Our chest clinic steers a thin camera tube through the patient's mouth into the lung by hand, and the small outer airways stay out of reach.
We need a cart-mounted surgical robot with a snake-like tip that carries, feeds and bends this tube under a doctor's control.

1. Quantity: 20 a year, built by a small instrument workshop with two fitters and no mould or press tools.
2. The tube is 4.4 mm outside. It carries a camera, light and a passage for 1 mm forceps.
3. The tip bends at least 180° each way in two crossed planes, at a radius of 12 mm or less.
4. The tip reaches 370 mm beyond the machine's outlet. The last 200 mm are powered; the rest may be passed by hand. The tube must not fold up on its way.
5. The push on the patient stops at 10 N. A second limit must work without electronics.
6. The outlet points straight down at any height from 0.9 to 1.0 m, at least 150 mm beyond the end of the cart's worktop, and can tilt by 20°.
7. After a power failure or an emergency stop, the arm stays where it is and the tube can be drawn out by hand. The picture stays on after a stop.
8. Whatever enters the patient is used once and changed without tools. Reused parts that touch the tube come off for washing.
9. The cart passes a 900 mm door, weighs under 90 kg and carries our 15.6 inch monitor (VESA 75). Its worktop has M6 threads at 50 mm for our clamps, and spilt saline must not reach the electrics.
10. In any working position it withstands a sideways push of 15% of its weight, 1.5 m above the floor (IEC 60601-1).
11. Supply: 230 V, 600 W at most. The camera circuit is isolated from earth (type BF).

## Design

**What the arm has to hold**

The arm carries a drive unit that hangs nose down beside the patient. I estimate 3.4 kg for this unit, of which 1.3 kg is its moving carriage, and 3.4 kg for the link with its two joints. These masses are to be weighed.

The outlet must change height, distance and tilt in one vertical plane. A column with a horizontal swinging arm gives the first two but cannot tilt the tube. I choose a vertical base axis and two parallel horizontal axes, shoulder and elbow, 335 mm apart. The sideways offsets of the joints nearly cancel: the tube runs 3 mm from the plane of the base axis (80 − 77).

The shoulder stands 932 mm above the floor and the outlet 105 mm below the elbow. With the outlet at 1.0 m, the link reaches 287 mm sideways. The base axis stands 93 mm inside the worktop's end, so 194 mm remain.

**One joint, used three times**

With the link level and the unit tilted 20°, the shoulder holds about 5.6 N m for the link and 15 N m for the unit (33 N × 0.45 m). A planetary gearhead with 10 arcminutes of play would let the outlet move over 1 mm at 440 mm, and it blocks the middle. A flat strain wave set, size 20 and ratio 100, leaves a hollow centre for cables. It is rated at 28 N m, 57 N m peak. The 0.45 N m motor gives 45 N m before losses, and at 60°/s it turns at 1,000 rpm.

The base carries no gravity torque on a level floor, and the elbow at most about 11 N m. Both use the same joint, so the fitters learn one assembly. A spring-applied brake of 0.6 N m holds 60 N m through the gear.

A 50 x 66 x 8 crossed roller bearing takes the tilting load: 28 N m is a couple of about 480 N across its 58 mm middle. The link tube, 76 over 70 mm at its ends, sees about 3 MPa at its screw holes under 28 N m, and some 9 MPa at their edges, where 6061-T6 bears about 95 MPa in fatigue. The joint's diameter sets its size, not strength.

**Keeping a soft tube straight**

Drawn back, the tube spans about 345 mm between carriage and nose. With an assumed stiffness of 1.5 GPa and pinned ends it buckles near 1.3 N. Drive rollers at the mouth would shorten the span, but they slip on a wet tube. Telescopic sleeves need several stages and are hard to wash.

A scissor lattice of eight crossings carries an eyelet at each. The carriage folds it without a motor, from a pitch of 37 mm to 11 mm. The longest free length is about 49 mm, at the nose, where buckling needs some 60 N.

**Feeding gently**

The carriage runs 225 mm on a size 12 miniature rail, pulled by a toothed belt. Drawing back, the drive is rated at 50 N, of which the hanging carriage takes 13 N. The gear motor's 1.5 N m at a pulley radius of 15.8 mm would give 95 N, far too much toward a patient.

The belt therefore pulls through a load cell, and the feed stops at 8 N on the tip. Behind it, a one-way clutch slips at 0.15 N m, or 9.5 N of belt force. Drawing back it is solid, so it also holds the carriage's weight against the motor brake.

**Bending through 4.4 mm**

Fifteen hinges alternate in direction: eight give 240° up and down, seven give 210° left and right. Like hinges lie 5.4 mm apart and turn 30° each, a radius of about 10.4 mm. The rings are laser-cut from stainless strip, curled and welded, with round tabs in sockets. The closing gaps are the end stops.

Four 0.2 mm wires bend them. Motors in the cart would need long sheaths across the arm, whose friction changes with every pose. I put both motors on the carriage and accept their 0.8 kg there. A drum of 6 mm radius turns 0.1 N m into 17 N. I expect to need 10 N, to be tested. The gear motor's full 0.39 N m would pull 65 N and break a wire that bears about 54 N, so its current is limited.

**A scope that lifts off**

Drums, wires and tube form a single-use module held by two thumb latches. Sprung couplers drop into the drums as the motors turn. There is no brake on the bend: without power the tip goes limp, the module lifts off and the tube is drawn out by hand. Nose and lattice come off together by four screws.

**A cart that must not tip**

A push of 15% at 1.5 m needs 225 mm between the centre of mass and the tipping line. Castors under the posts would leave 140 mm sideways with their wheels turned inward. Outriggers of 15.88 mm plate move the castors to 340 and 325 mm from the centre, which leaves 305 and 290 mm in the worst case, before the arm shifts the centre of mass. All four outriggers are cut alike.

The M6 grid goes right through the top plate, so a thin stainless sheet bonded underneath shuts it.

**Making twenty a year**

- The frame is sawn steel box tube, welded and powder coated. Sheets are laser-cut, with handled edges broken.
- The 60 joint housings are sand-cast in A356 from a simple pattern, with stock on three ends, then bored to a 4 mm wall.
- Flanges, sleeves and spigots are turned. The spine is routed from aluminium plate.
- Covers, module case and lattice are printed in PA12, which needs no mould. Nose and lattice are sealed with paint for washing.
- Motors, reducers, bearings, rail, castors, the monitor's arm and mains units are bought.

**Cables**

Power and bus run through the hollow joints from board to board, with sockets that cannot be swapped. Video and the carriage's supply and bus run outside in two leads. Bows behind the shoulder and the drive unit give their slack. A stop opens the drive supply only, so the picture stays on.

**Assembly and service**

Frame, electrics and top come first. Each joint is filled from both ends, and its driver board lies under a cap with three screws. The arm is joined by its spigots, then the drive unit goes on. The lattice and the scope module follow, and monitor and stop button come last.

**Check against the brief**

1. Twenty a year without mould or press tools: met; the castings need only a foundry pattern. That two fitters suffice is not shown: the hours for a cart, and for the scope modules at one per patient, are to be worked out with the clinic's number of patients.
2. Tube: met, 4.4 mm, with a camera, two lamps and a 1.2 mm channel.
3. Bend: met by geometry, 210° and 240° at 10.4 mm. The wires fix only the sum of the hinge angles, so the shape of the curve is to be tested.
4. Reach: met, 420 mm, of which 225 mm are powered. Folding of the tube is to be tested.
5. Push: set to 8 N, to be tested. The second limit is missed. The clutch slips at 9.5 N, but with the unit hanging the carriage's weight adds to it: 9.5 + 13 = 22.5 N. A clutch of 0.3 N m would let 32 N through, but even the smaller one does not hold the 10 N by itself. Before release, a constant-force spring must carry the carriage's 13 N, which leaves the clutch's 9.5 N. The spring's size, life and place are still to be worked out: it has to pull from the top of the spine, where the reel of the cover band and the loops of two leads take the room. Two things are then to be tested: whether the push at the tip stays below 10 N, with only 0.5 N to spare for the scatter of clutch and spring, and whether the feed still reaches 8 N there, against the friction of rail and lattice.
6. Outlet: met, 234 mm beyond the end at 0.9 m and 194 mm at 1.0 m, where about 162 mm remain with the nose tilted 20° toward the cart.
7. Holding: met, 60 N m of brake against 28 N m at worst. Picture after a stop: met. Withdrawal with the limp tip: to be tested.
8. Single use and washing: met. The life of the sealing paint on moving pivots is to be tested.
9. Door: met, about 830 mm over castor pedals and cable bow, with the link along the cart. Mass: estimated at 71 to 77 kg, to be weighed. Monitor and M6 grid: met. Spill: to be tested.
10. Stability: not yet shown, as the margins are under a tenth and rest on estimated masses. With the outlet at 0.9 m and the top of the unit tilted 20° away from the cart, arm and electrics move the centre of mass about 60 mm toward the end. With the end castors' wheels turned inward, 340 − 35 − 60 = 245 mm remain against the 225 mm needed, and about 5 mm less with the monitor swung that way too; castors 310 mm from the centre would miss this by about 10 mm. With arm and monitor both swung out to the arm's side, the centre of mass moves about 55 mm that way: 325 − 35 − 55 = 235 mm remain, where castors at 300 mm would miss by about 15 mm. The centre of mass is to be checked by weighing the cart at its castors, also with the arm swung to the side. If less than 225 mm remains, longer outriggers or ballast on the tray must make it up before release.
11. Supply: met, about 400 W before losses with all drives at their rating, or 500 W from the mains if only 80% gets through transformer and supply. Isolation: provided by a medical USB isolator, to be tested.

One more limit: with link and unit both stretched level, the shoulder needs about 28 N m, its full rating. The arm may pass through that pose but should not work there.

The model does not yet include the constant-force spring required under point 5.

design.py (build123d, millimetres) builds the pieces and their assembly, and ends with product, the parts list, where each made piece names the folder of its shop programs. Its other words: bodies: what moves as one, the first standing still; joins: how the copies of a body hold; joints: a tree, each at 0 in the pose drawn; stops: copies that meet at the end of a range; loops: pins that close a linkage; couples: gears, screws, belts and cables; cables: drawn only; order: each copy with the way it comes from, and how far; show: about six seconds of the product at work; slings: cloth or cord fast to two bodies; yearly: how many are made in a year; spec: the ratings, loads, sizes and flows of such a product; drives: what moves each axis; tools: tool points with their payload. Part 1 of 5:

FILE: design.py
"""A cart with monitor and stop pendant, a three-axis positioning arm, a telescopic
feed unit with its scissor lattice, and a detachable 4.4 mm bronchoscope whose tip four wires bend."""

import math
from functools import cache

from build123d import *


# ---------------------------------------------------------------- standard parts
PITCH = {2.5: 0.45, 3: 0.5, 4: 0.7, 5: 0.8, 6: 1, 8: 1.25, 12: 1.75}
CLEAR = {2.5: 2.9, 3: 3.4, 4: 4.5, 5: 5.5, 6: 6.6, 8: 9}
COUNTERBORE = {2.5: 5.3, 3: 6, 6: 11}  # round ISO 4762 heads, wider than the play of their shanks
CAP_HEAD = {2.5: (4.5, 2), 3: (5.5, 2.5), 4: (7, 3), 6: (10, 5), 8: (13, 6)}  # ISO 4762: across, key
BUTTON_HEAD = {3: (5.7, 2), 4: (7.6, 2.5), 5: (9.5, 3), 6: (10.5, 4), 8: (14, 5)}  # ISO 7380: across, key
SUNK_HEAD, SUNK_KEY = 2.24, {3: 2, 6: 4}  # ISO 10642: head over thread, key
INSERT_D, INSERT_L = 4, 6  # heat-set insert M3
PIVOT_INSERT_D, PIVOT_INSERT_L = 3, 4  # heat-set insert M2
PRESS, SLIP, REAM_STOCK = -0.01, 0.03, 0.2  # reamed holes for ISO 2338 dowels, over the dowel's size
FINE_M12 = 1.5  # pitch of gland and socket threads
RIVET_NUT_D, RIVET_NUT_L, RIVET_NUT_THREAD = 9, 13, 7  # flush rivet nut M6
STUD_L, LUG_T = 10, 0.8  # clinch stud M4, ring terminal
LEAD_IN = 0.4
EDGE_BREAK, THIN_EDGE_BREAK = 0.3, 0.2  # on the cut edges that a hand meets

# ---------------------------------------------------------------- cart
CART_W, CART_D = 600, 400
CASTOR_H, WHEEL_D, WHEEL_W, CASTOR_TRAIL, CASTOR_STEM = 125, 100, 30, 35, 15
BOX, BOX_WALL, BOX_R = 50, 2.5, 5
POST_L = 702
# The castors stand on outriggers, so that the cart bears a push of 15% of its weight at 1.5 m (IEC 60601-1)
PAD_W, PAD_T, PAD_R, CASTOR_OUT = 46, 15.88, 20, (65, 150)
TOP_T, TRAY_T, PANEL_T = 6.35, 1.9, 1.9
DRIP_T = 0.91  # a sheet bonded under the top plate shuts its tapped holes above the electrics
WORKTOP_T = TOP_T + DRIP_T
FRAME_Z = CASTOR_H + PAD_T
TOP_Z = FRAME_Z + POST_L + WORKTOP_T
POST_X, POST_Y = (CART_W - BOX) / 2, (CART_D - BOX) / 2
CASTOR_X, CASTOR_Y = POST_X + CASTOR_OUT[0], POST_Y + CASTOR_OUT[1]
LONG_RAIL_L, SHORT_RAIL_L = CART_W - 2 * BOX, CART_D - 2 * BOX
RAIL_LEVELS = (BOX / 2, POST_L - BOX / 2)
PANEL_DROP = 12  # panel screws lie under the middle of the rails
PANEL_LEVELS = (RAIL_LEVELS[0] - PANEL_DROP, POST_L / 2 - PANEL_DROP, RAIL_LEVELS[1] - PANEL_DROP)
PANEL_EDGE, PANEL_Z0, PANEL_Z1 = 6, 2, POST_L - 18
FRONT_HOLES = [(x, z) for z in PANEL_LEVELS for x in (-POST_X, 0, POST_X) if x or z != PANEL_LEVELS[1]]
SIDE_HOLES = [(y, z) for z in PANEL_LEVELS for y in (-POST_Y, POST_Y)]
VENT_L, VENT_W, VENT_PITCH, VENT_Z = 70, 5, 14, 170
INLET_W, INLET_H, INLET_AT, INLET_SCREWS = 28, 48, (105, 300), 40  # IEC C14 power entry module
DATA_D, DATA_AT, RESET_D, RESET_AT, FITTING_L = 22, [(x, 450) for x in (-60, -15, 30)], 16, (105, 450), 22  # hand controller, USB and network
HOLSTER_AT, HOLSTER_H, HOLSTER_WALL, HOLSTER_BACK, HOLSTER_HOLES = (-110, 250), 70, 3, 5.5, [(-20, 50), (20, 50)]
HAND_W, HAND_L, HAND_T = 70, 150, 30
DECK_SCREW_X = 125
DECK_HOLES = [(x, y) for x in (-DECK_SCREW_X, DECK_SCREW_X) for y in (-POST_Y, POST_Y)]
VENT_HOLE = 5  # lets the welding gas out of closed tubes
HANDLE_D, HANDLE_WALL, HANDLE_R, HANDLE_OUT, HANDLE_Z = 25, 1.5, 38, 72, POST_L - 59
HANDLE_LEG = HANDLE_OUT + BOX - BOX_WALL
HANDLE_HOLE, TUBE_NUT_L = 25.5, 14
GRID, GRID_X, GRID_Y = 50, 11, 7
GRID_MOUTH = 6 + 2 * EDGE_BREAK
GROMMET_D, GROMMET_GRIP, GROMMETS = 36, -4, [(-215, -35), (-25, 120)]
GROMMET_WAYS = ([(10, -7, 4), (5.5, 0, -9), (4, 5, 9), (4, 9, -4), (5, 9, 2)], [(5, 4, -4), (4, -4, 5)])  # cable, x, y
TRAY_W, TRAY_D = LONG_RAIL_L - 6, CART_D - 8
TRAY_Z = FRAME_Z + BOX
# The electrics on the tray: middle, size, half the distance of their two screws
TRANSFORMER = ((165, 75), (130, 130, 75), 40)
SUPPLY = ((125, -95), (218, 105, 64), 80)
COMPUTER = ((-135, -65), (200, 170, 85), 75)
CONTROLLER = ((-150, 100), (150, 80, 55), 55)
RELAY = ((10, 85), (70, 100, 90), 22)
FUSES = ((25, -4), (84, 40, 50), 18)
ISOLATOR = ((-100, 40), (70, 30, 25), 25)
EARTH_BAR = ((135, -16), (80, 10, 10), 32)
UNITS = (TRANSFORMER, SUPPLY, COMPUTER, CONTROLLER, RELAY, FUSES, ISOLATOR, EARTH_BAR)
UNIT_HOLES = [(x + side * half, y) for (x, y), _, half in UNITS for side in (-1, 1)]
EARTH_AT, PANEL_EARTH, TOP_EARTH = (225, -15), (105, 245), (190, 115)

# ---------------------------------------------------------------- monitor, its arm, stop pendant
MONITOR_W, MONITOR_H, MONITOR_T, MONITOR_BACK = 385, 232, 20, 16
SCREEN_W, SCREEN_H, SCREEN_ROOM = 344, 194, 1.1
MONITOR_KEY = (3, -88, -68)  # the rocker in its right edge: stands out, from, to
MONITOR_AT = (94, -160, 287)  # middle of the glass, over the cart top
VESA = 75  # VESA MIS-D 75, M4
MOUNT_AT, MOUNT_ELBOW = (-219, -120), (-152, -20)
MOUNT_HOLES = [(-12, -8), (14, -8)]
MOUNT_BASE_H, MOUNT_ELBOW_Z, MOUNT_HEAD_Z, MOUNT_TILT, MOUNT_HEAD = 32, 150, 262, 26, 58
KNUCKLE_D, KNUCKLE_PIN, KNUCKLE_PIN_L = 40, 20, 16
UPPER_ARM = [(0.01, 46, 15, 20), (0.2, 58, 18, 24), (0.5, 74, 17, 22), (0.8, 88, 15, 18), (0.99, 94, 13, 15)]  # share of its reach, height, half sizes
TIE_W, TIE_T, TIE_WAYS = 4, 1.2, [(4, 20, 72), (5, 20.3, 77)]  # cable, y, z
PENDANT_AT, PENDANT_W, PENDANT_D, PENDANT_H, PENDANT_WALL = (-93, 14), 34, 44, 45, 2.5
PENDANT_GRIP = [(-14, 28, 15, 14), (-28, 27, 15, 14), (-42, 23, 14, 14), (-56, 13, 13, 15), (-66, 8, 12, 12), (-73, 6, 8, 8)]  # x, height, half sizes
CORD_GRIP_D, CORD_GRIP_AT = 7, (8, 9)
PENDANT_SCREW_Y, PENDANT_LID_T, STOP_HOLE, STOP_TRAVEL = 16, 4.5, 16.2, 3  # 16 mm panel hole, IEC 60947-5-1

# ---------------------------------------------------------------- positioning arm
ARM_AT = (207, 136)
BASE_ANGLE, SHOULDER_ANGLE, UNIT_LEAN = 3, 32, 10
LINK_L = 335
FOOT_D, FOOT_H, FOOT_RIM_H, FOOT_STEP_D, FOOT_STEP_H, FOOT_NECK_D = 126, 32, 24, 98, 29, 82
FOOT_ROOM_D, FOOT_SEAT = 88, 14.3
FOOT_PIN, FOOT_PIN_IN, FOOT_PINS, FOOT_PIN_SLOT = (8, 16), 11, [(0, 53), (0, -53)], (12, 8.1)  # one in a hole and one in a slot of the top plate
FOOT_FLAT, SOCKET_Y, SOCKET_Z = 58, 13, 12
FOOT_HOLES = [(x, y) for x in (-45, 45) for y in (-32, 32)]

# One joint: z runs from the output face to the cap
JOINT_D, JOINT_L, RATIO = 78, 100.5, 100
HOUSING_Z0, HOUSING_Z1, HOUSING_BORE, HOUSING_WAIST, HOUSING_RELIEF = 9, 91, 70, 55.6, 60
BOSS_D, BOSS_Z, BOSS_X, BOSS_PILOT, BOSS_FLOOR, BOSS_PCD, BOSS_N, BOSS_THREAD = 76, 50, 50, 54, 38.5, 61, 6, 9
WAY_D, WAY_BORE, WAY_Z = 15, 13, 68.5  # every way through a joint passes the 12 mm power plug
OUT_D, OUT_PCD, OUT_N, PILOT_D, PILOT_L, OUT_BORE = 60, 54, 8, 24, 2.5, 12.5
OUT_PIN, OUT_PIN_IN, OUT_PIN_R = (3, 10), 6, 20  # dowels: size, depth in their seat, place
BOSS_PIN, BOSS_PIN_IN, BOSS_PIN_ANGLE = (4, 12), 7, 90
STACK_PIN, STACK_PIN_IN = (3, 16), 6  # from the housing through the circular spline into the sleeve, and from the rear plate into the sleeve
ROLLER_BORE, ROLLER_D, ROLLER_W, ROLLER_Z = 50, 66, 8, 7.5  # crossed roller bearing RA5008
ROLLER_Z1 = ROLLER_Z + ROLLER_W
ROLLER_SHOULDER, ROLLER_RELIEF = 53.5, 0.5  # the flange bears on the inner ring of the RA5008 alone, and stands back from its outer ring
FLANGE_Z1, HUB_Z0, HUB_Z1, HUB_D = 13.8, 14, 18.5, 54.6
RETAINER_Z0, RETAINER_PCD, RETAINER_N, RETAINER_SEAT, RETAINER_THREAD = 1.2, 71, 8, 4.2, 6.5
SEAL_D, SEAL_W = 64, 3
FLEX_D, FLEX_BORE, FLEX_PCD, FLEX_N, FLEX_SEAT, FLEX_THREAD = 51, 16, 24, 8, 21.5, 7.5  # strain wave set, flat, size 20
SPLINE_Z0, SPLINE_Z1, SPLINE_PCD, SPLINE_N = 26, 32.5, 62, 6
BALL_BORE, BALL_D, BALL_W, BALL_Z = 17, 26, 5, (35, 61)  # 6803
STATOR_D, STATOR_BORE, STATOR_Z0, STATOR_Z1 = 50, 30, 42.5, 60.5
ROTOR_BORE, ROTOR_Z0, ROTOR_L = 20, 43.5, 16
SHAFT_END_D, SHAFT_BORE, SHAFT_FLAT, SHAFT_Z0, SHAFT_Z1 = 16, 13.5, 7.55, 26.5, 80
PLATE_Z0, PLATE_Z1, WAVE_T = 62, 68, 0.5
BRAKE_D, BRAKE_L, BRAKE_PCD, BRAKE_EAR = 36, 9, 43, 3
LEAD_R, LEAD_ANGLE, LEAD_HOLE, BRAKE_LEAD_ANGLE = 22, 68, 4.5, 237
TUBE_D, TUBE_BORE, TUBE_Z1 = 13, 12.4, 85
TUBE_BUSH_D, TUBE_BUSH_L = 15, 3  # carries the far end of the cable tube in the rotor
# The rotor is read from a two-pole magnet ring, 43 to 93 mT at its sensor; the output from an optical disc, which has no field to disturb it
MAGNET_BORE, MAGNET_D, MAGNET_Z1, MAGNET_SENSOR_R = 28, 36, 87, 20.5
DISC_D, DISC_Z0, DISC_Z1, DISC_TRACK_R = 26, 83.4, 85.5, 10.7
SPACER_PCD, SPACER_ANGLE, SPACER_L = 58, 45, (20, 8)
BOARD_T, DRIVER_D, DRIVER_HOLE, DRIVER_NOTCH, LEAD_NOTCH_D, LEAD_NOTCH_R = 1.6, 66, 13, (24, 17), 7, 31.5
# Mouths of the sockets, all on the cap's side of the driver board: bus and power at the hub and at the rim, motor, brake.
# Each lead fits its own kind of socket only: bus 2 ways at 1.5, power 4 ways at 2, motor 6 ways at 2, brake 2 ways at 1.25
HUB_PLUGS, RIM_PLUGS, MOTOR_PLUG, BRAKE_PLUG = [(-7.8, -14), (4, -14)], [(19, -8.6), (19, 3.2)], (7.3, 22.8), (-17.2, -21.5)
DRIVER_Z = PLATE_Z1 + SPACER_L[0]
CAP_Z = DRIVER_Z + BOARD_T + SPACER_L[1]
COLLAR_T, SPIGOT_D, SPIGOT_BORE, SPIGOT_PILOT_L = 5, 70, 50, 3
LINK_SPIGOT_L, LINK_SCREW_Z, LINK_SCREW_ANGLE, LINK_N, LINK_SEAT = 42, 31, 30, 3, 37.2
NECK_SPIGOT_L, NECK_SCREW_Z, NECK_N, NECK_L, NECK_FLOOR = 17, 11, 6, 25, 5
KEY_Z, KEY_OUT, LINK_KEY_ANGLE, NECK_KEY_ANGLE = 12, 2.5, 270, 15  # a radial dowel in each spigot clocks its tube or hub
KEY_W, KEY_L = BOSS_PIN[0] + SLIP, KEY_Z - COLLAR_T + 2.5
LINK_CLIP_Z, LINK_CLIP_ANGLE, LINK_CLIP_WAYS = 178, 255, [(5, 2.8, 4.5), (4, -2.4, 4.5)]  # cable, across, over the tube
LINK_TUBE_L, LINK_TUBE_BORE = LINK_L - 2 * (BOSS_X + COLLAR_T), 69
SHOULDER_Y = BOSS_X + COLLAR_T + NECK_L

# ---------------------------------------------------------------- drive unit: y runs from the elbow axis to the top, z out of the face
STROKE = 225
NOSE_D, NOSE_SEAT = 76, 6.5
SPINE_W, SPINE_L, SPINE_T, SPINE_FLOOR, SPINE_WALL, SPINE_R = 68, 612, 18, 6, 4, 5
WEB_T, WEB_X, WEB_Y = 2, 8, (232, 540)  # the floor is thinned beside the rail
BOARD_BAY, CHANNEL_Y0, PULLEY_ROOM = (72, 172), 200, 37
NOSE_GROOVE_W, NOSE_GROOVE_Z, SIDE_GROOVE_X, SIDE_GROOVE_W = 10, 10, -20.5, 7
AXIS_BOARD, AXIS_BOARD_HOLES, FEED_BOARD_Y, BOARD_BOSS_H = (64, 34), 56, 122, 3
# Mouths of the sockets on the axis board: bus and power, home switch, motors, sensors
LINE_PLUGS, HOME_PLUG, MOTOR_PLUGS, SENSOR_PLUG = [(-30, -9.5), (-30, 10)], (31, 10.3), [(-11, 16), (11, 16)], (-7, -13.5)
RAIL_L, RAIL_W, RAIL_H, RAIL_PITCH, RAIL_TAPS = 270, 12, 8, 25, 11  # MGN12, tapped M4 from below
SLIDER_L, SLIDER_W, SLIDER_H, SLIDER_HOLES, SLIDER_THREAD, SLIDER_Y = 45.4, 27, 13, 20, 3.5, 530  # MGN12H
RAIL_Y = SLIDER_Y - STROKE / 2
LEDGE_H = 1  # the rail is pushed against a ledge
BUFFER_D, BUFFER_H = 10, 10.5
BUFFER_Y = (SLIDER_Y + (SLIDER_L + BUFFER_D) / 2, SLIDER_Y - STROKE - (SLIDER_L + BUFFER_D) / 2)
PULLEY_TEETH, BELT_PITCH, BELT_L, BELT_W, BELT_T, BELT_Z = 33, 3, 864, 6, 1.3, 9  # GT3, 120 N working tension
TOOTH_H, TOOTH_W = 1.15, 1.9
PULLEY_R = PULLEY_TEETH * BELT_PITCH / 2 / math.pi
PULLEY_TIP = PULLEY_R - 0.38
CLUTCH_D = 18  # slips at 9.5 N toward the patient and is solid when drawing back
IDLER_Y, IDLER_SLOT = 590, 4
PULLEY_Y = IDLER_Y - (BELT_L - PULLEY_TEETH * BELT_PITCH) / 2
GUARD_W, GUARD_Y, GUARD_R, GUARD_HOLES = 27, (563.2, 582), 20, [(-8.5, 567), (8.5, 567)]  # fills the nips of the idler
HOME_AT, HOME_GAP = (-24.5, 560), 1
LEAD_CLAMP_Y, LEAD_CLAMP_FOOT, LEAD_CLAMP_WAYS = 240, 1.5, [(5, -12, -4), (4, -17.2, -4)]  # on the back of the spine: cable, x, z
# The belt clamp pulls the carriage through a load cell; two screws, reached through the spine's wall, draw its jaws shut
CLAMP_Y, CLAMP_L, CLAMP_X, CLAMP_Z, CLAMP_TEETH = 495, 18, (9, 22.3, 29.3), (4, 10.3, 16.3, 18.3), 5
CLAMP_SCREW_Y, CLAMP_SCREW_Z, CLAMP_ACCESS_D = 4.5, 7.2, 6.5
CELL_X, CELL_W, CELL_L, CELL_RELIEF, CELL_THREAD = 23.5, 11, 31, 0.7, 8
CELL_Y = CLAMP_Y + CLAMP_L / 2
DECK_WAY, DECK_WAYS = 5, [(0, CLAMP_Y), (CELL_X, CELL_Y + CELL_L + 6)]  # for the leads of the sensors
# A band runs from a reel on the spine's end to the carriage, and covers the channel as the carriage uncovers it
BAND_W, BAND_T, REEL_L, REEL_Z0, REEL_SCREWS, BAND_STUDS = 64, 0.2, 12, -1, [(-20, 3), (20, 3)], [(-12, 590), (12, 590)]
# One gear block with its motor and mitre gears serves the feed and each bend: z along the upright shaft, y toward the motor
BLOCK_W, BLOCK_H, BLOCK_LEG, BLOCK_FRONT, BLOCK_WALL, BLOCK_FACE, BLOCK_R = 32, 35, 5, 10, 16, 24, 5
BLOCK_BASE_X, BLOCK_TOP_X, BLOCK_SCREW_Y, BLOCK_THREAD = 7, 9, 20, 8
MOTOR_Z, MOTOR_PILOT, MOTOR_PCD, MOTOR_L = 20, 16, 26, 116
MITRE_MODULE, MITRE_TEETH, MITRE_FACE, MITRE_BACK, MITRE_HUB, MITRE_SCREW = 0.8, 20, 3.7, 14, 12, 11.6
MITRE_SPACER_D, MOTOR_COLLAR = 8, 2.5  # spacers set the mounting distance of the gears and take their thrust
AXLE_D, AXLE_FLAT, FLANGED_D, FLANGED_W, FLANGED_RIM, FLANGED_LIP = 6, 2.5, 13, 5, 15, 1  # F686
CLIP_GROOVE, CLIP_T = 5, 0.7  # DIN 6799
FLANGED_SEAT = FLANGED_D - 0.01
# Each steering axle drives its drum by a sprung coupler, which floats 0.4 across its tang and drops into the drum's slot as the motor turns.
# Lead-ins on the tang and on the slot's mouth draw it into line
TANG_W, TANG_H, TANG_D, COUPLER_T, COUPLER_TRAVEL, COUPLER_STEM, COUPLER_BORE = 2, 2.3, 9, 1.2, 2.4, 3, 3.8
CROSS_PIN, CROSS_PIN_Z, CROSS_SLOT = (1.5, 8), 27, 1.6
SPRING_WIRE, SPRING_D, SPRING_COILS, SPRING_FREE, SPRING_FITTED = 0.4, 3.4, 12, 13, 10  # 2.1 N as fitted, 3.7 N pushed in
AXLE_MAGNET, SENSOR_W, SENSOR_Y, SENSOR_T = (3, 2), 21, (-7, 23.5), 2.2  # an absolute sensor under each steering axle
STEER_X, STEER_Y = 17.5, 460
DECK_Z, DECK_T, DECK_Y0, DECK_W, DECK_BEND = SPINE_FLOOR + SLIDER_H, 3.04, 447, 66, 3.1  # carriage plate
DECK_CUTOUTS = [(-22, 22, 554, 584), (-27, -15, 490, 548)]  # they lighten the far end of the arm
EAR_Y, EAR_W, EAR_TOP, STANDOFF_L = 602, 10, 47, 6
END_SPACER_L, END_BOSS_T = 12, 2.8  # the carriage cover's second row of screws, in its end wall
STEER_Z = DECK_Z + DECK_T
STEER_BOARD_Z = 41
# The telescopic covers: from, to, width, height of the face, wall, corner radius
LOW_COVER = (58, 212, 72.4, 58, 2, 5)
MID_COVER = (196, 345, 77, 60.3, 1.8, 7.3)
TOP_COVER = (330, 626, 82, 63, 2, 9.8)
FACE_Z = TOP_COVER[3]
TAPER_Y, TOP_W, TOP_R = 445, 76, 11
LOW_COVER_HOLES = [(x, y) for x in (-28.5, 28.5) for y in (65, 186)]
GLIDE_D, GLIDE_T, GLIDE_SINK, GLIDE_Y = 26, 1, 0.8, (184, 318)
GLAND_AT, GLAND_BOSS, GLAND_THREAD, GLAND_NUT = (-5, 49), 4, 8, (12, 15, 3)
LOOP_TIE_Y, LOOP_TIE_X = 664, 4.5  # holds the camera's lead to the carriage's above the gland
BRIDGE_AT, BRIDGE = (1, 577), (52, 29, 11)
SCOPE_Z = FACE_Z + 14  # the axis of the insertion tube
NOSE_W, NOSE_Y0, NOSE_Y1, NOSE_TIP, NOSE_EAR, NOSE_SCREWS = 30, -48, 7, -62, 6, [(-19.5, -8), (19.5, -8)]
OUTLET_D, OUTLET_BORE, OUTLET_Y0, OUTLET_L = 7, 5, -105, 65

# Lattice: crossings, half a link, end links, the pivots on nose and carriage
CELLS, ARM, END_LINK, LOW_PIVOT, HIGH_PIVOT = 8, 39, 33, (7, 19), (12, 362)
BAR_W, BAR_T, EYE_D, POST_D, PIN_D, PIN_HOLE, PIN_PILOT, LAYER_GAP = 4.5, 4, 8.5, 7, 4.2, 4.5, 1.6, 0.2
BACK_Z = FACE_Z + 2.5
FRONT_Z = BACK_Z + BAR_T + LAYER_GAP
PIVOT_SCREW_L, PIVOT_PILOT_L = 8, 8.6  # the steel screw passes through the neck of each pin
EYELET_D, EYELET_BORE, EYELET_L, EYELET_TURN = 8.6, 5, 5, 18.5
TOWING_CELL, TOW_D, TOW_L, TOW_SCREW_L = 5, 6, 3, 10  # the crossing that takes the middle cover along

# ---------------------------------------------------------------- tube module
MODULE_Y0, MODULE_Y1, MODULE_W, MODULE_WALL, MODULE_FLOOR, LID_T = 370, 510, 58, 2, 4.5, 2.5
MODULE_PLAN = [(9, MODULE_Y0), (13, 404), (MODULE_W / 2, 428), (MODULE_W / 2, MODULE_Y1)]  # half width, y
MODULE_Z = FACE_Z + 0.1
HUMP_Y, HUMP_W, HUMP_H = 442, 33, 18
# The module is pushed on along the drive shafts and snaps under two lips; a dowel and a peg locate it and take the feed's thrust.
# With both latches squeezed it lifts off at any bend and without power, and the scope, gone limp, is drawn out by hand
LATCH_X, LATCH_T, LATCH_H, LATCH_Y, LATCH_ROOT = 30.5, 2.5, 11, (440, 474), 6
BARB, BARB_H, BARB_L, BARB_PLAY = 1, 2.5, 12, 0.2
MODULE_PIN, MODULE_PIN_IN, MODULE_PIN_AT = (4, 16), 6, (STEER_X, STEER_Y + BLOCK_SCREW_Y)
PEG_AT, PEG_SLOT = (-12, 516), (7.3, 5.8)
SPANNER_Y = (433, 443)  # gaps in the tray's walls at the tension screws, which the lid shuts
LID_SCREWS = [(-23, 482), (23, 482), (-23, 503), (23, 503)]
PORT_AT, PORT_ANGLE, PORT_RISE, PORT_L, PORT_D = (10, 456, SCOPE_Z + 9), 38, 25, 24, 6  # it rises so that a 50 mL syringe clears the lid
CAMERA_LEAD_AT = (5, SCOPE_Z + 8)
DRUM_D, DRUM_RIM, DRUM_JOURNAL, DRUM_PIN, WIRE_Z = 12, 14, 10, 4, SCOPE_Z - 5
TENSION_Y, TENSION_T, TENSION_W, TENSION_L, TENSION_HEAD, TENSION_FLATS, TENSION_WAY = 444, 4, 53.6, 8, 2.5, 4, 5
TENSION_RELIEF, TENSION_BORES = 1.3, ((0.65, 1.5), (0.4, 2.5), (1.2, TENSION_L))  # seat of the sheath, way of the wire, bore from the tip
WIRE_X = [x + side * DRUM_D / 2 for x in (-STEER_X, STEER_X) for side in (-1, 1)]
SCOPE_D, SCOPE_BORE, SCOPE_Y1 = 4.4, 3.6, 378
FERRULE_BORE, FERRULE_NOSE, FERRULE_BAND, FERRULE_TAIL = 2.7, 1.8, 4, 10  # joins the bending section to the tube
# At full feed the tip stands 420 beyond the outlet, the way from the mouth to the outer lung. The first 195 are passed through
# the tracheal tube by hand, and the feed drives the rest
SCOPE_L = 630
# The bending section: z runs toward the tip
RING_D, RING_T, RING_PITCH, HINGES, GAP_ANGLE, BASE_COLLAR, TIP_COLLAR = 4, 0.3, 2.7, 15, 30, 3.1, 4.35
TAB_R, SOCKET_R, GAP_BACK = 0.65, 0.69, 0.55
GUIDE_ANGLE, GUIDE_W, GUIDE_SLIT, GUIDE_Z, TIP_GUIDE_Z = 32, 0.3, 0.25, 0.7, 1.7  # the guides lie low, which leaves a bridge 0.8 high under each tab
WIRE_D, WIRE_R, WIRE_STRETCH = 0.2, 1.57, 4.4  # wire and sheath give so much at the rated pull
SECTION_L = BASE_COLLAR + (HINGES - 1) * RING_PITCH + TIP_COLLAR
HEAD_L, HEAD_SPIGOT, HEAD_SPIGOT_D = 3.5, 1.5, 3.37
CHANNEL, CAMERA, LAMPS = (1.45, 0.62, 0), (0.95, -0.9, 0), [(0.6, -0.43, -0.98), (0.6, -0.43, 0.98)]  # hole, x, y
MESH_T = 0.06

LOW = (Align.CENTER, Align.CENTER, Align.MIN)
HIGH = (Align.CENTER, Align.CENTER, Align.MAX)
FLIP = Rot(180, 0, 0)


# ================================================================ features
def polar(radius, angle):
    return radius * math.cos(math.radians(angle)), radius * math.sin(math.radians(angle))


def bolt_circle(pcd, count, start=0.0):
    return [polar(pcd / 2, start + 360 * k / count) for k in range(count)]


def half_section(*corners):
    """A face to revolve about z. Corners are (diameter, z) or (diameter, z, chamfer)."""
    points, plain = [], [Vector(c[0] / 2, c[1]) for c in corners]
    for k, corner in enumerate(corners):
        neighbours = (plain[k - 1], plain[(k + 1) % len(plain)])
        points += [plain[k] + (other - plain[k]).normalized() * corner[2] for other in neighbours] if len(corner) > 2 else [plain[k]]
    with BuildSketch(Plane.XZ) as sketch:
        with BuildLine():
            Polyline(*points, close=True)
        make_face()
    return sketch.sketch


def ring_section(bore, outside, z0, z1, edge=0.0):
    return half_section(*[(d, z, edge) if edge else (d, z) for d, z in ((bore, z0), (outside, z0), (outside, z1), (bore, z1))])


def outline(plane, points, radius=0.0):
    with BuildSketch(plane) as sketch:
        with BuildLine():
            Polyline(*points, close=True)
        make_face()
        if radius:
            fillet(sketch.vertices(), radius)
    return sketch.sketch


def plate(plane, x0, x1, y0, y1, radius=0.0):
    return outline(plane, [(x0, y0), (x1, y0), (x1, y1), (x0, y1)], radius)


def facing(at, way):
    """A place on a face whose normal is way."""
    return Location(Plane(origin=at, z_dir=way))


def heading(start, end):
    return Rot(0, 0, math.degrees(math.atan2(end[1] - start[1], end[0] - start[0])))


def on_top(points, z):
    return [Pos(x, y, z) for x, y in points]


def underneath(points, z):
    return [Pos(x, y, z) * Rot(180, 0, 0) for x, y in points]


def around(radius, z, count, start=0.0):
    return [Rot(0, 0, start + 360 * k / count) * Pos(radius, 0, z) * Rot(0, 90, 0) for k in range(count)]


def drill(places, d, depth):
    with Locations(*places):
        Cylinder(d / 2, depth, align=HIGH, mode=Mode.SUBTRACT)


def tap_blind(places, d, depth):
    drill(places, d - PITCH[d], depth + 3 * PITCH[d])
    drill(places, d, depth)


def ream_blind(places, d, depth):
    drill(places, round(d - REAM_STOCK, 1), depth + 1)
    drill(places, d, depth)


def countersink(places, d, depth):
    drill(places, CLEAR[d], depth)
    with Locations(*places):
        Cone(d / 2, SUNK_HEAD * d / 2, (SUNK_HEAD - 1) * d / 2, align=HIGH, mode=Mode.SUBTRACT)


def break_edges(blank, size=EDGE_BREAK, openings=False):
    """Chamfers the outline of a plate on both faces, and if asked its vents and pockets."""
    faces = blank.faces().filter_by(Plane.XY).group_by(Axis.Z)
    wires = [wire for face in faces[0] + faces[-1] for wire in (face.wires() if openings else [face.outer_wire()])]
    chamfer([edge for wire in wires if len(wire.edges()) > 1 for edge in wire.edges()], size)


def stud(places, d, height):
    with Locations(*places):
        Cylinder(d / 2, height, align=LOW)


def hexagon(across, z):
    with BuildSketch(Plane.XY.offset(z)) as sketch:
        RegularPolygon(across / 2, 6, major_radius=False)
    return sketch.sketch


def flatted(d, flat, z):
    """A bore or shaft with one flat toward +x."""
    with BuildSketch(Plane.XY.offset(z)) as sketch:
        Circle(d / 2)
        with Locations((flat, 0)):
            Rectangle(d, d, align=(Align.MIN, Align.CENTER), mode=Mode.SUBTRACT)
    return sketch.sketch


def oval(plane, x, y, half_w, half_h):
    with BuildSketch(plane) as sketch:
        with Locations((x, y)):
            Ellipse(half_w, half_h)
    return sketch.sketch


def across_y(y):
    """The plane at y, with x across and z up."""
    return Plane.XZ.offset(-y)


# ================================================================ fasteners and other standard parts
@cache
def make_cap_screw(d, length):
    head, key = CAP_HEAD[d]
    with BuildPart() as screw:
        revolve(half_section((0, -length), (d, -length, d / 10), (d, 0), (head, 0), (head, d, d / 10), (0, d)), Axis.Z)
        extrude(hexagon(key, d), -0.55 * d, mode=Mode.SUBTRACT)
    return screw.part


@cache
def make_button_screw(d, length):
    head, key = BUTTON_HEAD[d]
    with BuildPart() as screw:
        with BuildSketch(Plane.XZ):
            with BuildLine():
                Polyline((0.2 * head, 0.55 * d), (0, 0.55 * d), (0, -length), (d / 2, -length), (d / 2, 0), (head / 2, 0), (head / 2, 0.08 * d))
                RadiusArc((head / 2, 0.08 * d), (0.2 * head, 0.55 * d), -0.6 * head)
            make_face()
        revolve(axis=Axis.Z)
        extrude(hexagon(key, 0.55 * d), -0.35 * d, mode=Mode.SUBTRACT)
    return screw.part


@cache
def make_sunk_screw(d, length):
    with BuildPart() as screw:
        revolve(half_section((0, -length), (d, -length, d / 10), (d, -(SUNK_HEAD - 1) * d / 2), (SUNK_HEAD * d, 0), (0, 0)), Axis.Z)
        extrude(hexagon(SUNK_KEY[d], 0), -0.4 * d, mode=Mode.SUBTRACT)
    return screw.part


@cache
def make_set_screw(length):
    with BuildPart() as screw:
        revolve(half_section((0, -length), (3, -length, 0.35), (3, 0), (0, 0)), Axis.Z)
        extrude(hexagon(1.5, 0), -1.2, mode=Mode.SUBTRACT)
    return screw.part


@cache
def make_tapping_screw(d, length, head, height):
    with BuildPart() as screw:
        revolve(half_section((0, -length), (d, -length, d / 3), (d, 0), (head, 0), (head, height, height / 2.5), (0, height)), Axis.Z)
        extrude(hexagon(0.7 * d, height), -0.7 * height, mode=Mode.SUBTRACT)
    return screw.part


@cache
def make_ring(bore, outside, z0, z1):
    """Plain bearing rings, washers, inserts and sleeves."""
    with BuildPart() as ring:
        revolve(ring_section(bore, outside, z0, z1), Axis.Z)
    return ring.part


@cache
def make_dowel(d, length):
    with BuildPart() as dowel:
        revolve(half_section((0, 0), (d, 0, d / 10), (d, length, d / 10), (0, length)), Axis.Z)
    return dowel.part


@cache
def make_nut(d, across, height):
    with BuildPart() as nut:
        extrude(hexagon(across, 0), height)
        drill([Pos(0, 0, height)], d, height)
    return nut.part


@cache
def make_spacer(length):
    with BuildPart() as spacer:
        extrude(hexagon(5, 0), length)
        stud([Pos(0, 0, -5)], 3, 5)
        drill([Pos(0, 0, length)], 3, 7)
    return spacer.part


@cache
def make_rivet_nut():
    with BuildPart() as nut:
        shank = RIVET_NUT_THREAD - RIVET_NUT_L
        revolve(half_section((7.5, 0), (7.5, shank), (6, shank), (6, -RIVET_NUT_L), (RIVET_NUT_D, -RIVET_NUT_L, 0.5), (RIVET_NUT_D, 0)), Axis.Z)
    return nut.part


@cache
def make_clinch_stud():
    with BuildPart() as pin:
        revolve(half_section((0, 0), (4, 0), (4, STUD_L, 0.45), (0, STUD_L)), Axis.Z)
    return pin.part


@cache
def make_bush(hole, bore, length):
    """A rubber sleeve with a rim, 0.3 larger than its hole."""
    with BuildPart() as bush:
        revolve(half_section((bore, -length), (hole + 0.3, -length), (hole + 0.3, 0), (hole + 1.4, 0), (hole + 1.4, 0.8), (bore, 0.8)), Axis.Z)
    return bush.part


@cache
def make_e_clip():
    with BuildPart() as clip:
        revolve(ring_section(CLIP_GROOVE, 11, 0, CLIP_T), Axis.Z)
        extrude(outline(Plane.XY, [(0, -2.1), (6, -3.6), (6, 3.6), (0, 2.1)]), CLIP_T, mode=Mode.SUBTRACT)
    return clip.part


def make_gland():
    with BuildPart() as gland:
        revolve(half_section((6.5, -GLAND_THREAD), (12, -GLAND_THREAD), (12, 5.5), (16.8, 5.5), (16.8, 17), (12, 22), (6.5, 22)), Axis.Z)
        extrude(hexagon(15, 0), 3.5)
        drill([Pos(0, 0, 4)], 6.5, 5)
    return gland.part


# ================================================================ cart
def box_section(plane):
    with BuildSketch(plane) as sketch:
        RectangleRounded(BOX, BOX, BOX_R)
        RectangleRounded(BOX - 2 * BOX_WALL, BOX - 2 * BOX_WALL, BOX_R - BOX_WALL, mode=Mode.SUBTRACT)
    return sketch.sketch


def panel_screw_places(ways):
    return [facing((x * BOX / 2, y * BOX / 2, z), (x, y, 0)) for x, y in ways for z in PANEL_LEVELS]


POST_SIDES, HANDLE_POST_SIDES = [(1, 0), (0, -1)], [(-1, 0), (0, -1), (0, 1)]


@cache
def make_post():
    with BuildPart() as post:
        extrude(box_section(Plane.XY), POST_L)
        drill(panel_screw_places(POST_SIDES), RIVET_NUT_D, 2 * BOX_WALL)
    return post.part


@cache
def make_handle_post():
    with BuildPart() as post:
        extrude(box_section(Plane.XY), POST_L)
        drill(panel_screw_places(HANDLE_POST_SIDES), RIVET_NUT_D, 2 * BOX_WALL)
        drill([facing((-BOX / 2, 0, HANDLE_Z), (-1, 0, 0))], HANDLE_HOLE, 2 * BOX_WALL)
        drill([facing((BOX / 2, 0, HANDLE_Z), (1, 0, 0))], CLEAR[8], 2 * BOX_WALL)
    return post.part


LONG_RAIL_HOLES = [facing((0, -BOX / 2, -PANEL_DROP), (0, -1, 0)), *on_top([(-DECK_SCREW_X, 0), (DECK_SCREW_X, 0)], BOX / 2)]


@cache
def make_long_rail():
    with BuildPart() as rail:
        extrude(box_section(Plane.YZ), LONG_RAIL_L / 2, both=True)
        drill(LONG_RAIL_HOLES, RIVET_NUT_D, 2 * BOX_WALL)
    return rail.part


@cache
def make_short_rail():
    with BuildPart() as rail:
        extrude(box_section(Plane.YZ), SHORT_RAIL_L / 2, both=True)
        drill(underneath([(0, 0)], -BOX / 2), VENT_HOLE, 2 * BOX_WALL)
    return rail.part


@cache
def make_castor_pad():
    with BuildPart() as pad:
        root = plate(Plane.XY, -PAD_W / 2, PAD_W / 2, -PAD_W / 2, PAD_W / 2, 5)
        along = math.degrees(math.atan2(CASTOR_OUT[1], CASTOR_OUT[0]))
        with BuildSketch():
            add(root)
            with Locations(Pos(CASTOR_OUT[0] / 2, CASTOR_OUT[1] / 2) * Rot(0, 0, along)):
                SlotCenterToCenter(math.hypot(*CASTOR_OUT), 2 * PAD_R)
            with Locations(CASTOR_OUT):
                Circle(6, mode=Mode.SUBTRACT)
        extrude(amount=PAD_T)
    return pad.part


ARM_HOLES = [(ARM_AT[0] + x, ARM_AT[1] + y) for x, y in FOOT_HOLES]
ARM_PIN_HOLE, ARM_PIN_SLOT = [(ARM_AT[0] + x, ARM_AT[1] + y) for x, y in FOOT_PINS]
MOUNT_SCREWS = [(MOUNT_AT[0] + x, MOUNT_AT[1] + y) for x, y in MOUNT_HOLES]
KEPT_FREE = [(ARM_AT, 70), (MOUNT_AT, 50), *((at, 32) for at in GROMMETS)]
GRID_HOLES = [at for i in range(GRID_X) for j in range(GRID_Y)
              for at in [(GRID * (i - GRID_X // 2), GRID * (j - GRID_Y // 2))] if all(math.dist(at, middle) > r for middle, r in KEPT_FREE)]


def make_top_plate():
    with BuildPart() as top:
        with BuildSketch():
            RectangleRounded(CART_W, CART_D, 3)
            with Locations(*GROMMETS):
                Circle(GROMMET_D / 2, mode=Mode.SUBTRACT)
            with Locations(ARM_PIN_SLOT):
                SlotOverall(*FOOT_PIN_SLOT, rotation=90, mode=Mode.SUBTRACT)
        extrude(amount=TOP_T)
        break_edges(top)
        drill(on_top([ARM_PIN_HOLE], TOP_T), FOOT_PIN[0] + SLIP, TOP_T)
        drill(on_top(GRID_HOLES + ARM_HOLES, TOP_T), 6, TOP_T)
        with Locations(*on_top(GRID_HOLES, TOP_T)):
            Cone(0, GRID_MOUTH / 2, GRID_MOUTH / 2, align=HIGH, mode=Mode.SUBTRACT)
        drill(on_top(MOUNT_SCREWS, TOP_T), CLEAR[6], TOP_T)
        drill(on_top([TOP_EARTH], TOP_T), 4, TOP_T)
        countersink(on_top(DECK_HOLES, TOP_T), 6, TOP_T)
    return top.part


def make_drip_sheet():
    with BuildPart() as sheet:
        with BuildSketch():
            RectangleRounded(CART_W, CART_D, 3)
            for points, d in ((GROMMETS, GROMMET_D), (DECK_HOLES + MOUNT_SCREWS, CLEAR[6]), ([TOP_EARTH], CLEAR[4])):
                with Locations(*points):
                    Circle(d / 2, mode=Mode.SUBTRACT)
        extrude(amount=DRIP_T)
        break_edges(sheet, THIN_EDGE_BREAK)
    return sheet.part


def make_tray():
    with BuildPart() as tray:
        with BuildSketch():
            RectangleRounded(TRAY_W, TRAY_D, 5)
            with Locations(*DECK_HOLES):
                Circle(CLEAR[6] / 2, mode=Mode.SUBTRACT)
            with Locations(*UNIT_HOLES):
                Circle(CLEAR[4] / 2, mode=Mode.SUBTRACT)
            with Locations(EARTH_AT):
                Circle(4 / 2, mode=Mode.SUBTRACT)
        extrude(amount=TRAY_T)
    return tray.part


def panel_sketch(width, holes, vents):
    with BuildSketch() as sketch:
        with Locations((0, (PANEL_Z0 + PANEL_Z1) / 2)):
            RectangleRounded(width - 2 * PANEL_EDGE, PANEL_Z1 - PANEL_Z0, 3)
        with Locations(*holes):
            Circle(7 / 2, mode=Mode.SUBTRACT)
        with Locations(PANEL_EARTH):
            Circle(4 / 2, mode=Mode.SUBTRACT)
        if vents:
            with Locations((0, VENT_Z)), GridLocations(VENT_L + 15, VENT_PITCH, 3, 8):
                SlotOverall(VENT_L, VENT_W, mode=Mode.SUBTRACT)
    return sketch.sketch


@cache
def make_front_panel():
    with BuildPart() as panel:
        extrude(panel_sketch(CART_W, FRONT_HOLES, False), PANEL_T)
        break_edges(panel)
    return panel.part


def make_handle_panel():
    with BuildPart() as panel:
        extrude(panel_sketch(CART_D, SIDE_HOLES, True), PANEL_T)
        break_edges(panel, openings=True)
        drill(on_top([(-POST_Y, HANDLE_Z), (POST_Y, HANDLE_Z)], PANEL_T), HANDLE_D + 2, PANEL_T)
    return panel.part


INLET_HOLES = [(INLET_AT[0] + side * INLET_SCREWS / 2, INLET_AT[1]) for side in (-1, 1)]
HOLSTER_SCREWS = [(HOLSTER_AT[0] + x, HOLSTER_AT[1] + y) for x, y in HOLSTER_HOLES]


def make_inlet_panel():
    with BuildPart() as panel:
        extrude(panel_sketch(CART_D, SIDE_HOLES, True), PANEL_T)
        break_edges(panel, openings=True)
        with BuildSketch(), Locations(INLET_AT):
            RectangleRounded(INLET_W, INLET_H, 2)
        extrude(amount=PANEL_T, mode=Mode.SUBTRACT)
        for points, d in ((INLET_HOLES, CLEAR[3]), (HOLSTER_SCREWS, CLEAR[4]), (DATA_AT, DATA_D + 0.3), ([RESET_AT], RESET_D + 0.3)):
            drill(on_top(points, PANEL_T), d, PANEL_T)
    return panel.part


def make_handle():
    with BuildPart() as handle:
        with BuildLine() as path:
            FilletPolyline((0, -POST_Y), (-HANDLE_LEG, -POST_Y), (-HANDLE_LEG, POST_Y), (0, POST_Y), radius=HANDLE_R)
        with BuildSketch(Plane.YZ), Locations((-POST_Y, 0)):
            Circle(HANDLE_D / 2)
            Circle(HANDLE_D / 2 - HANDLE_WALL, mode=Mode.SUBTRACT)
        sweep(path=path.wire())
    return handle.part


def make_grommet(ways):
    """Its floor grips each cable in a hole of its own."""
    with BuildPart() as grommet:
        revolve(half_section((0, -WORKTOP_T - 2), (GROMMET_D + 1, -WORKTOP_T - 2), (GROMMET_D + 3, -WORKTOP_T), (GROMMET_D, -WORKTOP_T), (GROMMET_D, 0),
                             (GROMMET_D + 8, 0), (GROMMET_D + 8, 2, 1), (30, 2, 1), (30, GROMMET_GRIP), (0, GROMMET_GRIP)), Axis.Z)
        for d, x, y in ways:
            drill([Pos(x, y, GROMMET_GRIP)], d, TOP_T)
    return grommet.part


@cache
def make_castor_stem():
    with BuildPart() as stem:
        extrude(hexagon(22, 0), -5)
        revolve(half_section((0, CASTOR_STEM), (12, CASTOR_STEM, 1), (12, -5), (54, -5), (54, -12), (16, -12), (16, -16), (30, -16), (30, -18), (0, -18)), Axis.Z)
    return stem.part


AXLE_DROP = CASTOR_H - WHEEL_D / 2


@cache
def make_castor_fork():
    with BuildPart() as fork:
        cheek = [(-26, -14), (30, -14), (CASTOR_TRAIL + 14, -AXLE_DROP - 12), (CASTOR_TRAIL - 16, -AXLE_DROP - 12)]
        extrude(outline(Plane.XZ, cheek, 6), WHEEL_W / 2 + 5, both=True)
        extrude(plate(Plane.XZ, -40, 70, -120, -21), WHEEL_W / 2 + 2, both=True, mode=Mode.SUBTRACT)
        stud([Pos(0, 0, -21)], 56, 8.95)
        revolve(half_section((0, -12), (16.1, -12), (16.1, -15.95), (30.1, -15.95), (30.1, -18.05), (0, -18.05)), Axis.Z, mode=Mode.SUBTRACT)
        pedal = [(24, -17), (62, -19), (88, -30), (88, -33), (61, -22), (24, -20.5)]
        extrude(outline(Plane.XZ, pedal), 12, both=True)
        stud([facing((CASTOR_TRAIL, -WHEEL_W / 2 - 8, -AXLE_DROP), (0, 1, 0))], 10, WHEEL_W + 16)
    return fork.part


@cache
def make_castor_wheel():
    with BuildPart() as wheel:
        hub, web, rim = WHEEL_W / 2 + 1.9, 7, WHEEL_W / 2
        revolve(half_section((10.1, -hub), (26, -hub), (30, -web), (70, -web), (74, -rim), (WHEEL_D, -rim, 5),
                             (WHEEL_D, rim, 5), (74, rim), (70, web), (30, web), (26, hub), (10.1, hub)), Axis.Z)
    return wheel.part


@cache
def make_unit(unit):
    """A boxed unit with two tapped holes underneath, cooling slots and a terminal strip on top."""
    _, (width, depth, height), half = unit
    with BuildPart() as box:
        extrude(plate(Plane.XY, -width / 2, width / 2, -depth / 2, depth / 2, 4), height)
        with Locations((0, -depth / 5, height)), GridLocations(8, 0, width // 10, 1):
            Box(3, depth / 3, 4, mode=Mode.SUBTRACT)
        with Locations((0, depth / 4, height)):
            Box(width - 12, 14, 8, align=LOW)
        drill(underneath([(-half, 0), (half, 0)], 0), 4, 8)
    return box.part


EARTH_WAYS = [8 * k - 20 for k in range(6)]


def make_earth_bar():
    _, (length, width, height), half = EARTH_BAR
    with BuildPart() as bar:
        Box(length, width, height, align=LOW)
        stud(on_top([(x, 0) for x in EARTH_WAYS], height), 6, 3)
        drill(underneath([(-half, 0), (half, 0)], 0), 4, 8)
    return bar.part


def make_transformer():
    _, (d, _, height), half = TRANSFORMER
    with BuildPart() as transformer:
        Cylinder(d / 2, height, align=LOW)
        fillet(transformer.edges().sort_by(Axis.Z)[-1], 15)
        with Locations((0, 0, height)):
            Box(70, 14, 8, align=LOW)
        drill(underneath([(-half, 0), (half, 0)], 0), 4, 8)
    return transformer.part


def make_inlet():
    with BuildPart() as inlet:
        extrude(plate(Plane.XY, -26, 26, -29, 29, 4), -5)
        extrude(plate(Plane.XY.offset(-40), -INLET_W / 2 + 0.3, INLET_W / 2 - 0.3, -INLET_H / 2 + 0.3, INLET_H / 2 - 0.3, 2), 44)
        extrude(plate(Plane.XY.offset(4), -12, 12, -21, -4, 2), -16, mode=Mode.SUBTRACT)
        with Locations((-7, -14, -12), (7, -14, -12), (0, -10, -12)):
            Box(2, 4, 13, align=LOW)
        with Locations((0, 14, 4)):
            Box(18, 12, 3, align=LOW)
        drill(on_top([(-INLET_SCREWS / 2, 0), (INLET_SCREWS / 2, 0)], 0), 3, 5)
    return inlet.part


@cache
def make_panel_fitting(d, mouth=None):
    """A socket or push button with a rim on the panel and a thread behind it."""
    with BuildPart() as fitting:
        revolve(half_section((0, -FITTING_L), (d, -FITTING_L), (d, 0), (d + 4, 0), (d + 4, 2.5, 1), (0, 2.5)), Axis.Z)
        if mouth:
            with Locations((0, 0, 2.5)):
                Box(*mouth, 10, align=HIGH, mode=Mode.SUBTRACT)
    return fitting.part


def make_holster():
    half, front = HAND_W / 2 + 0.5, HOLSTER_BACK + HAND_T + 1
    with BuildPart() as holster:
        extrude(plate(Plane.XY, -half - HOLSTER_WALL, half + HOLSTER_WALL, 0, HOLSTER_H, 4), front + HOLSTER_WALL)
        extrude(plate(Plane.XY.offset(HOLSTER_BACK), -half, half, HOLSTER_WALL, HOLSTER_H), front - HOLSTER_BACK, mode=Mode.SUBTRACT)
        drill(underneath(HOLSTER_HOLES, 0), 4, HOLSTER_BACK)
    return holster.part


def make_hand_controller():
    """Two thumb sticks, for feed and bend or for the arm, and an enabling bar."""
    with BuildPart() as hand:
        extrude(plate(Plane.XY, -HAND_W / 2, HAND_W / 2, 0, HAND_L, 14), HAND_T)
        fillet(hand.edges().group_by(Axis.Z)[-1], 5)
        sticks = [(side * HAND_W / 4, HAND_L - 28) for side in (-1, 1)]
        stud(on_top(sticks, HAND_T), 7, 8)
        stud(on_top(sticks, HAND_T + 8), 16, 4)
        extrude(plate(Plane.XY.offset(HAND_T), -18, 18, HAND_L - 68, HAND_L - 56, 4), 3)
    return hand.part


# ================================================================ monitor, its arm, stop pendant
VESA_HOLES = [(x * VESA / 2, y * VESA / 2) for x in (-1, 1) for y in (-1, 1)]
MONITOR_DEPTH = MONITOR_T + MONITOR_BACK
MOUNT_WRIST = (MONITOR_AT[0], MONITOR_AT[1] + MONITOR_DEPTH + MOUNT_HEAD)


def make_monitor():
    with BuildPart() as monitor:
        extrude(plate(Plane.XY.offset(-MONITOR_T), -MONITOR_W / 2, MONITOR_W / 2, -MONITOR_H / 2, MONITOR_H / 2, 8), MONITOR_T)
        fillet(monitor.edges().group_by(Axis.Z)[-1], 2)
        loft([plate(Plane.XY.offset(-MONITOR_T), -170, 170, -100, 100, 16), plate(Plane.XY.offset(-MONITOR_DEPTH), -140, 140, -80, 80, 16)])
        Box(SCREEN_W + 2 * SCREEN_ROOM, SCREEN_H + 2 * SCREEN_ROOM, 2, align=HIGH, mode=Mode.SUBTRACT)
        extrude(plate(Plane.XY.offset(-MONITOR_DEPTH), -5, 50, -106, -84), MONITOR_BACK)
        extrude(plate(Plane.XY.offset(3 - MONITOR_T), MONITOR_W / 2 - 4, MONITOR_W / 2 + MONITOR_KEY[0], *MONITOR_KEY[1:], 3), MONITOR_T - 6)
        drill(underneath(VESA_HOLES, -MONITOR_DEPTH), 4, 9)
    return monitor.part

def make_screen():
    with BuildPart() as screen:
        extrude(plate(Plane.XY.offset(-2), -SCREEN_W / 2, SCREEN_W / 2, -SCREEN_H / 2, SCREEN_H / 2), 1.6)
    return screen.part


def make_mount_base():
    with BuildPart() as base:
        with BuildSketch() as plan:
            with Locations((4, 0)):
                Circle(37)
            with Locations((7, -30)):
                Circle(38)
            make_hull()
        extrude(amount=20)
        fillet(base.edges().group_by(Axis.Z)[-1], 5)
        revolve(half_section((0, 19), (52, 19), (KNUCKLE_D + 3, 25), (KNUCKLE_D, MOUNT_BASE_H), (0, MOUNT_BASE_H)), Axis.Z)
        stud([Pos(0, 0, MOUNT_BASE_H)], KNUCKLE_PIN, KNUCKLE_PIN_L)
        with Locations((7, -30, 8)), PolarLocations(38, 2, -108, 112):
            Box(12, 13, 5.5, mode=Mode.SUBTRACT)
        drill(underneath(MOUNT_HOLES, 0), 6, 12)
    return base.part


def make_mount_lower_arm():
    reach, rise = math.dist(MOUNT_AT, MOUNT_ELBOW), MOUNT_ELBOW_Z - MOUNT_BASE_H
    with BuildPart() as arm:
        stud([Pos(0, 0, 0)], KNUCKLE_D + 1, 24)
        stud([Pos(reach, 0, rise - 16)], KNUCKLE_D, 16)
        rows = [(0.04, 14, 14, 10), (0.2, 36, 16, 22), (0.5, 68, 15, 23), (0.8, 98, 15, 18), (0.96, 110, 14, 6)]
        loft([oval(Plane.YZ.offset(share * reach), 0, z, w, h) for share, z, w, h in rows])
        stud([Pos(reach, 0, rise)], KNUCKLE_PIN, KNUCKLE_PIN_L)
        drill(underneath([(0, 0)], 0), KNUCKLE_PIN + 0.06, KNUCKLE_PIN_L + 1)
    return arm.part


def make_mount_upper_arm():
    reach, rise = math.dist(MOUNT_ELBOW, MOUNT_WRIST), MOUNT_HEAD_Z - MOUNT_ELBOW_Z
    with BuildPart() as arm:
        revolve(half_section((0, 0), (KNUCKLE_D, 0), (KNUCKLE_D, 70, 7), (0, 70)), Axis.Z)
        stud([Pos(reach, 0, rise - 36)], KNUCKLE_D - 4, 36)
        loft([oval(Plane.YZ.offset(share * reach), 0, z, w, h) for share, z, w, h in UPPER_ARM])
        stud([Pos(reach, 0, rise)], KNUCKLE_PIN, KNUCKLE_PIN_L)
        drill(underneath([(0, 0)], 0), KNUCKLE_PIN + 0.06, KNUCKLE_PIN_L + 1)
    return arm.part


TIE_X = UPPER_ARM[2][0] * math.dist(MOUNT_ELBOW, MOUNT_WRIST)


def make_cable_tie():
    """Drawn tight round the upper arm and the monitor's two cables."""
    _, z, w, h = UPPER_ARM[2]
    with BuildPart() as tie:
        for grown, mode in ((TIE_T, Mode.ADD), (0, Mode.SUBTRACT)):
            with BuildSketch(Plane.YZ.offset(TIE_X)):
                with Locations((0, z)):
                    Ellipse(w + grown, h + 0.2 + grown)
                with Locations((w + 1, z + 1)):
                    RectangleRounded(10 + 2 * grown, 11 + 2 * grown, 3 + grown)
            extrude(amount=TIE_W / 2, both=True, mode=mode)
    return tie.part


def make_mount_head():
    reach, rise = MOUNT_HEAD - MOUNT_TILT, MONITOR_AT[2] - MOUNT_HEAD_Z
    with BuildPart() as head:
        revolve(half_section((0, 0), (KNUCKLE_D - 4, 0), (KNUCKLE_D - 4, 40, 4), (0, 40)), Axis.Z)
        extrude(plate(Plane.YZ, -reach - 11, 0, rise - 11, rise + 11, 10), 10, both=True)
        stud([facing((-17, -reach, rise), (1, 0, 0))], 8, 34)
        drill(underneath([(0, 0)], 0), KNUCKLE_PIN + 0.06, KNUCKLE_PIN_L + 1)
    return head.part


def make_mount_plate():
    with BuildPart() as vesa:
        extrude(plate(Plane.XY, -47, 47, -47, 47, 9), -3)
        for side in (-1, 1):
            extrude(outline(Plane.YZ.offset(side * 13.05), [(-16, -1), (16, -1), (10, -MOUNT_TILT - 9), (-10, -MOUNT_TILT - 9)], 2), 3, both=True)
        drill([facing((20, 0, -MOUNT_TILT), (1, 0, 0))], 8.06, 40)
        drill(on_top(VESA_HOLES, 0), CLEAR[4], 3)
    return vesa.part


PENDANT_SCREWS = [(0, -PENDANT_SCREW_Y), (0, PENDANT_SCREW_Y)]
CORD_GRIP = facing((-PENDANT_W / 2, *CORD_GRIP_AT), (-1, 0, 0))


def make_pendant():
    x, y = PENDANT_W / 2, PENDANT_D / 2
    with BuildPart() as pendant:
        extrude(plate(Plane.XY, -x, x, -y, y, 7), PENDANT_H)
        fillet(pendant.edges().group_by(Axis.Z)[-1], 3)
        loft([oval(Plane.YZ.offset(at), 0, z, w, h) for at, z, w, h in PENDANT_GRIP])
        extrude(plate(Plane.XY, -x + PENDANT_WALL, x - PENDANT_WALL, -y + PENDANT_WALL, y - PENDANT_WALL, 4.5), PENDANT_H - 3, mode=Mode.SUBTRACT)
        stud(on_top(PENDANT_SCREWS, PENDANT_LID_T), 7.4, PENDANT_H - PENDANT_LID_T - 1)
        drill(underneath(PENDANT_SCREWS, PENDANT_LID_T), 2.3, 10)
        drill([Pos(0, 0, PENDANT_H)], STOP_HOLE, 3)
        drill([CORD_GRIP], CORD_GRIP_D, 5)
        split(bisect_by=Plane.XY)
    return pendant.part


def make_pendant_lid():
    x, y = PENDANT_W / 2 - PENDANT_WALL - 0.25, PENDANT_D / 2 - PENDANT_WALL - 0.25
    with BuildPart() as lid:
        extrude(plate(Plane.XY, -x, x, -y, y, 4.3), PENDANT_LID_T)
        drill(on_top(PENDANT_SCREWS, PENDANT_LID_T), 3.2, PENDANT_LID_T)
        for side in (-1, 1):
            extrude(plate(Plane.XY, -3.2, 3.2, side * (PENDANT_SCREW_Y - 3.2), side * (y + 4), 3), 2.7, dir=(0, 0, 1), mode=Mode.SUBTRACT)
    return lid.part


def make_cord_grip():
    with BuildPart() as grip:
        d, wall = CORD_GRIP_D, PENDANT_WALL
        revolve(half_section((4, -wall - 1.5), (d, -wall - 1.5), (d + 1.4, -wall), (d, -wall), (d, 0), (d + 2, 0), (d + 2, 1.5), (5.4, 5), (4, 5)), Axis.Z)
    return grip.part


def make_stop_switch():
    with BuildPart() as switch:
        revolve(half_section((0, -26), (15, -26), (15, -10), (16, -10), (16, 0), (24, 0), (21, 6), (10.1, 6), (10.1, -2), (12.1, -2), (12.1, -4 - STOP_TRAVEL), (0, -4 - STOP_TRAVEL)), Axis.Z)
    return switch.part


def make_stop_button():
    with BuildPart() as button:
        revolve(half_section((0, -4), (12, -4), (12, -2), (10, -2), (10, 9.5), (22, 9.5), (22, 19), (0, 19)), Axis.Z)
        fillet(button.edges().sort_by(Axis.Z)[-1], 3)
    return button.part


# ================================================================ positioning arm
OUT_HOLES = bolt_circle(OUT_PCD, OUT_N)
RETAINER_HOLES = bolt_circle(RETAINER_PCD, RETAINER_N, 22.5)
FLEX_HOLES = bolt_circle(FLEX_PCD, FLEX_N, 22.5)
SPLINE_HOLES = bolt_circle(SPLINE_PCD, SPLINE_N, 30)
BRAKE_HOLES = bolt_circle(BRAKE_PCD, 3)
SPACER_HOLES = bolt_circle(SPACER_PCD, 3, SPACER_ANGLE)
BOSS_HOLES = bolt_circle(BOSS_PCD, BOSS_N)
BOSS = Pos(BOSS_X, 0, BOSS_Z) * Rot(0, 90, 0)
SOCKETS = [facing((-FOOT_FLAT, y, SOCKET_Z), (-1, 0, 0)) for y in (-SOCKET_Y, SOCKET_Y)]
LINK_SCREWS = around(SPIGOT_D / 2, LINK_SCREW_Z, LINK_N, LINK_SCREW_ANGLE)
NECK_SCREWS = around(SPIGOT_D / 2, NECK_SCREW_Z, NECK_N, LINK_SCREW_ANGLE)
OUT_PIN_AT, OUT_PIN_FACING = (0, -OUT_PIN_R), (0, OUT_PIN_R)  # in the flange and the foot; in the pieces that face the flange
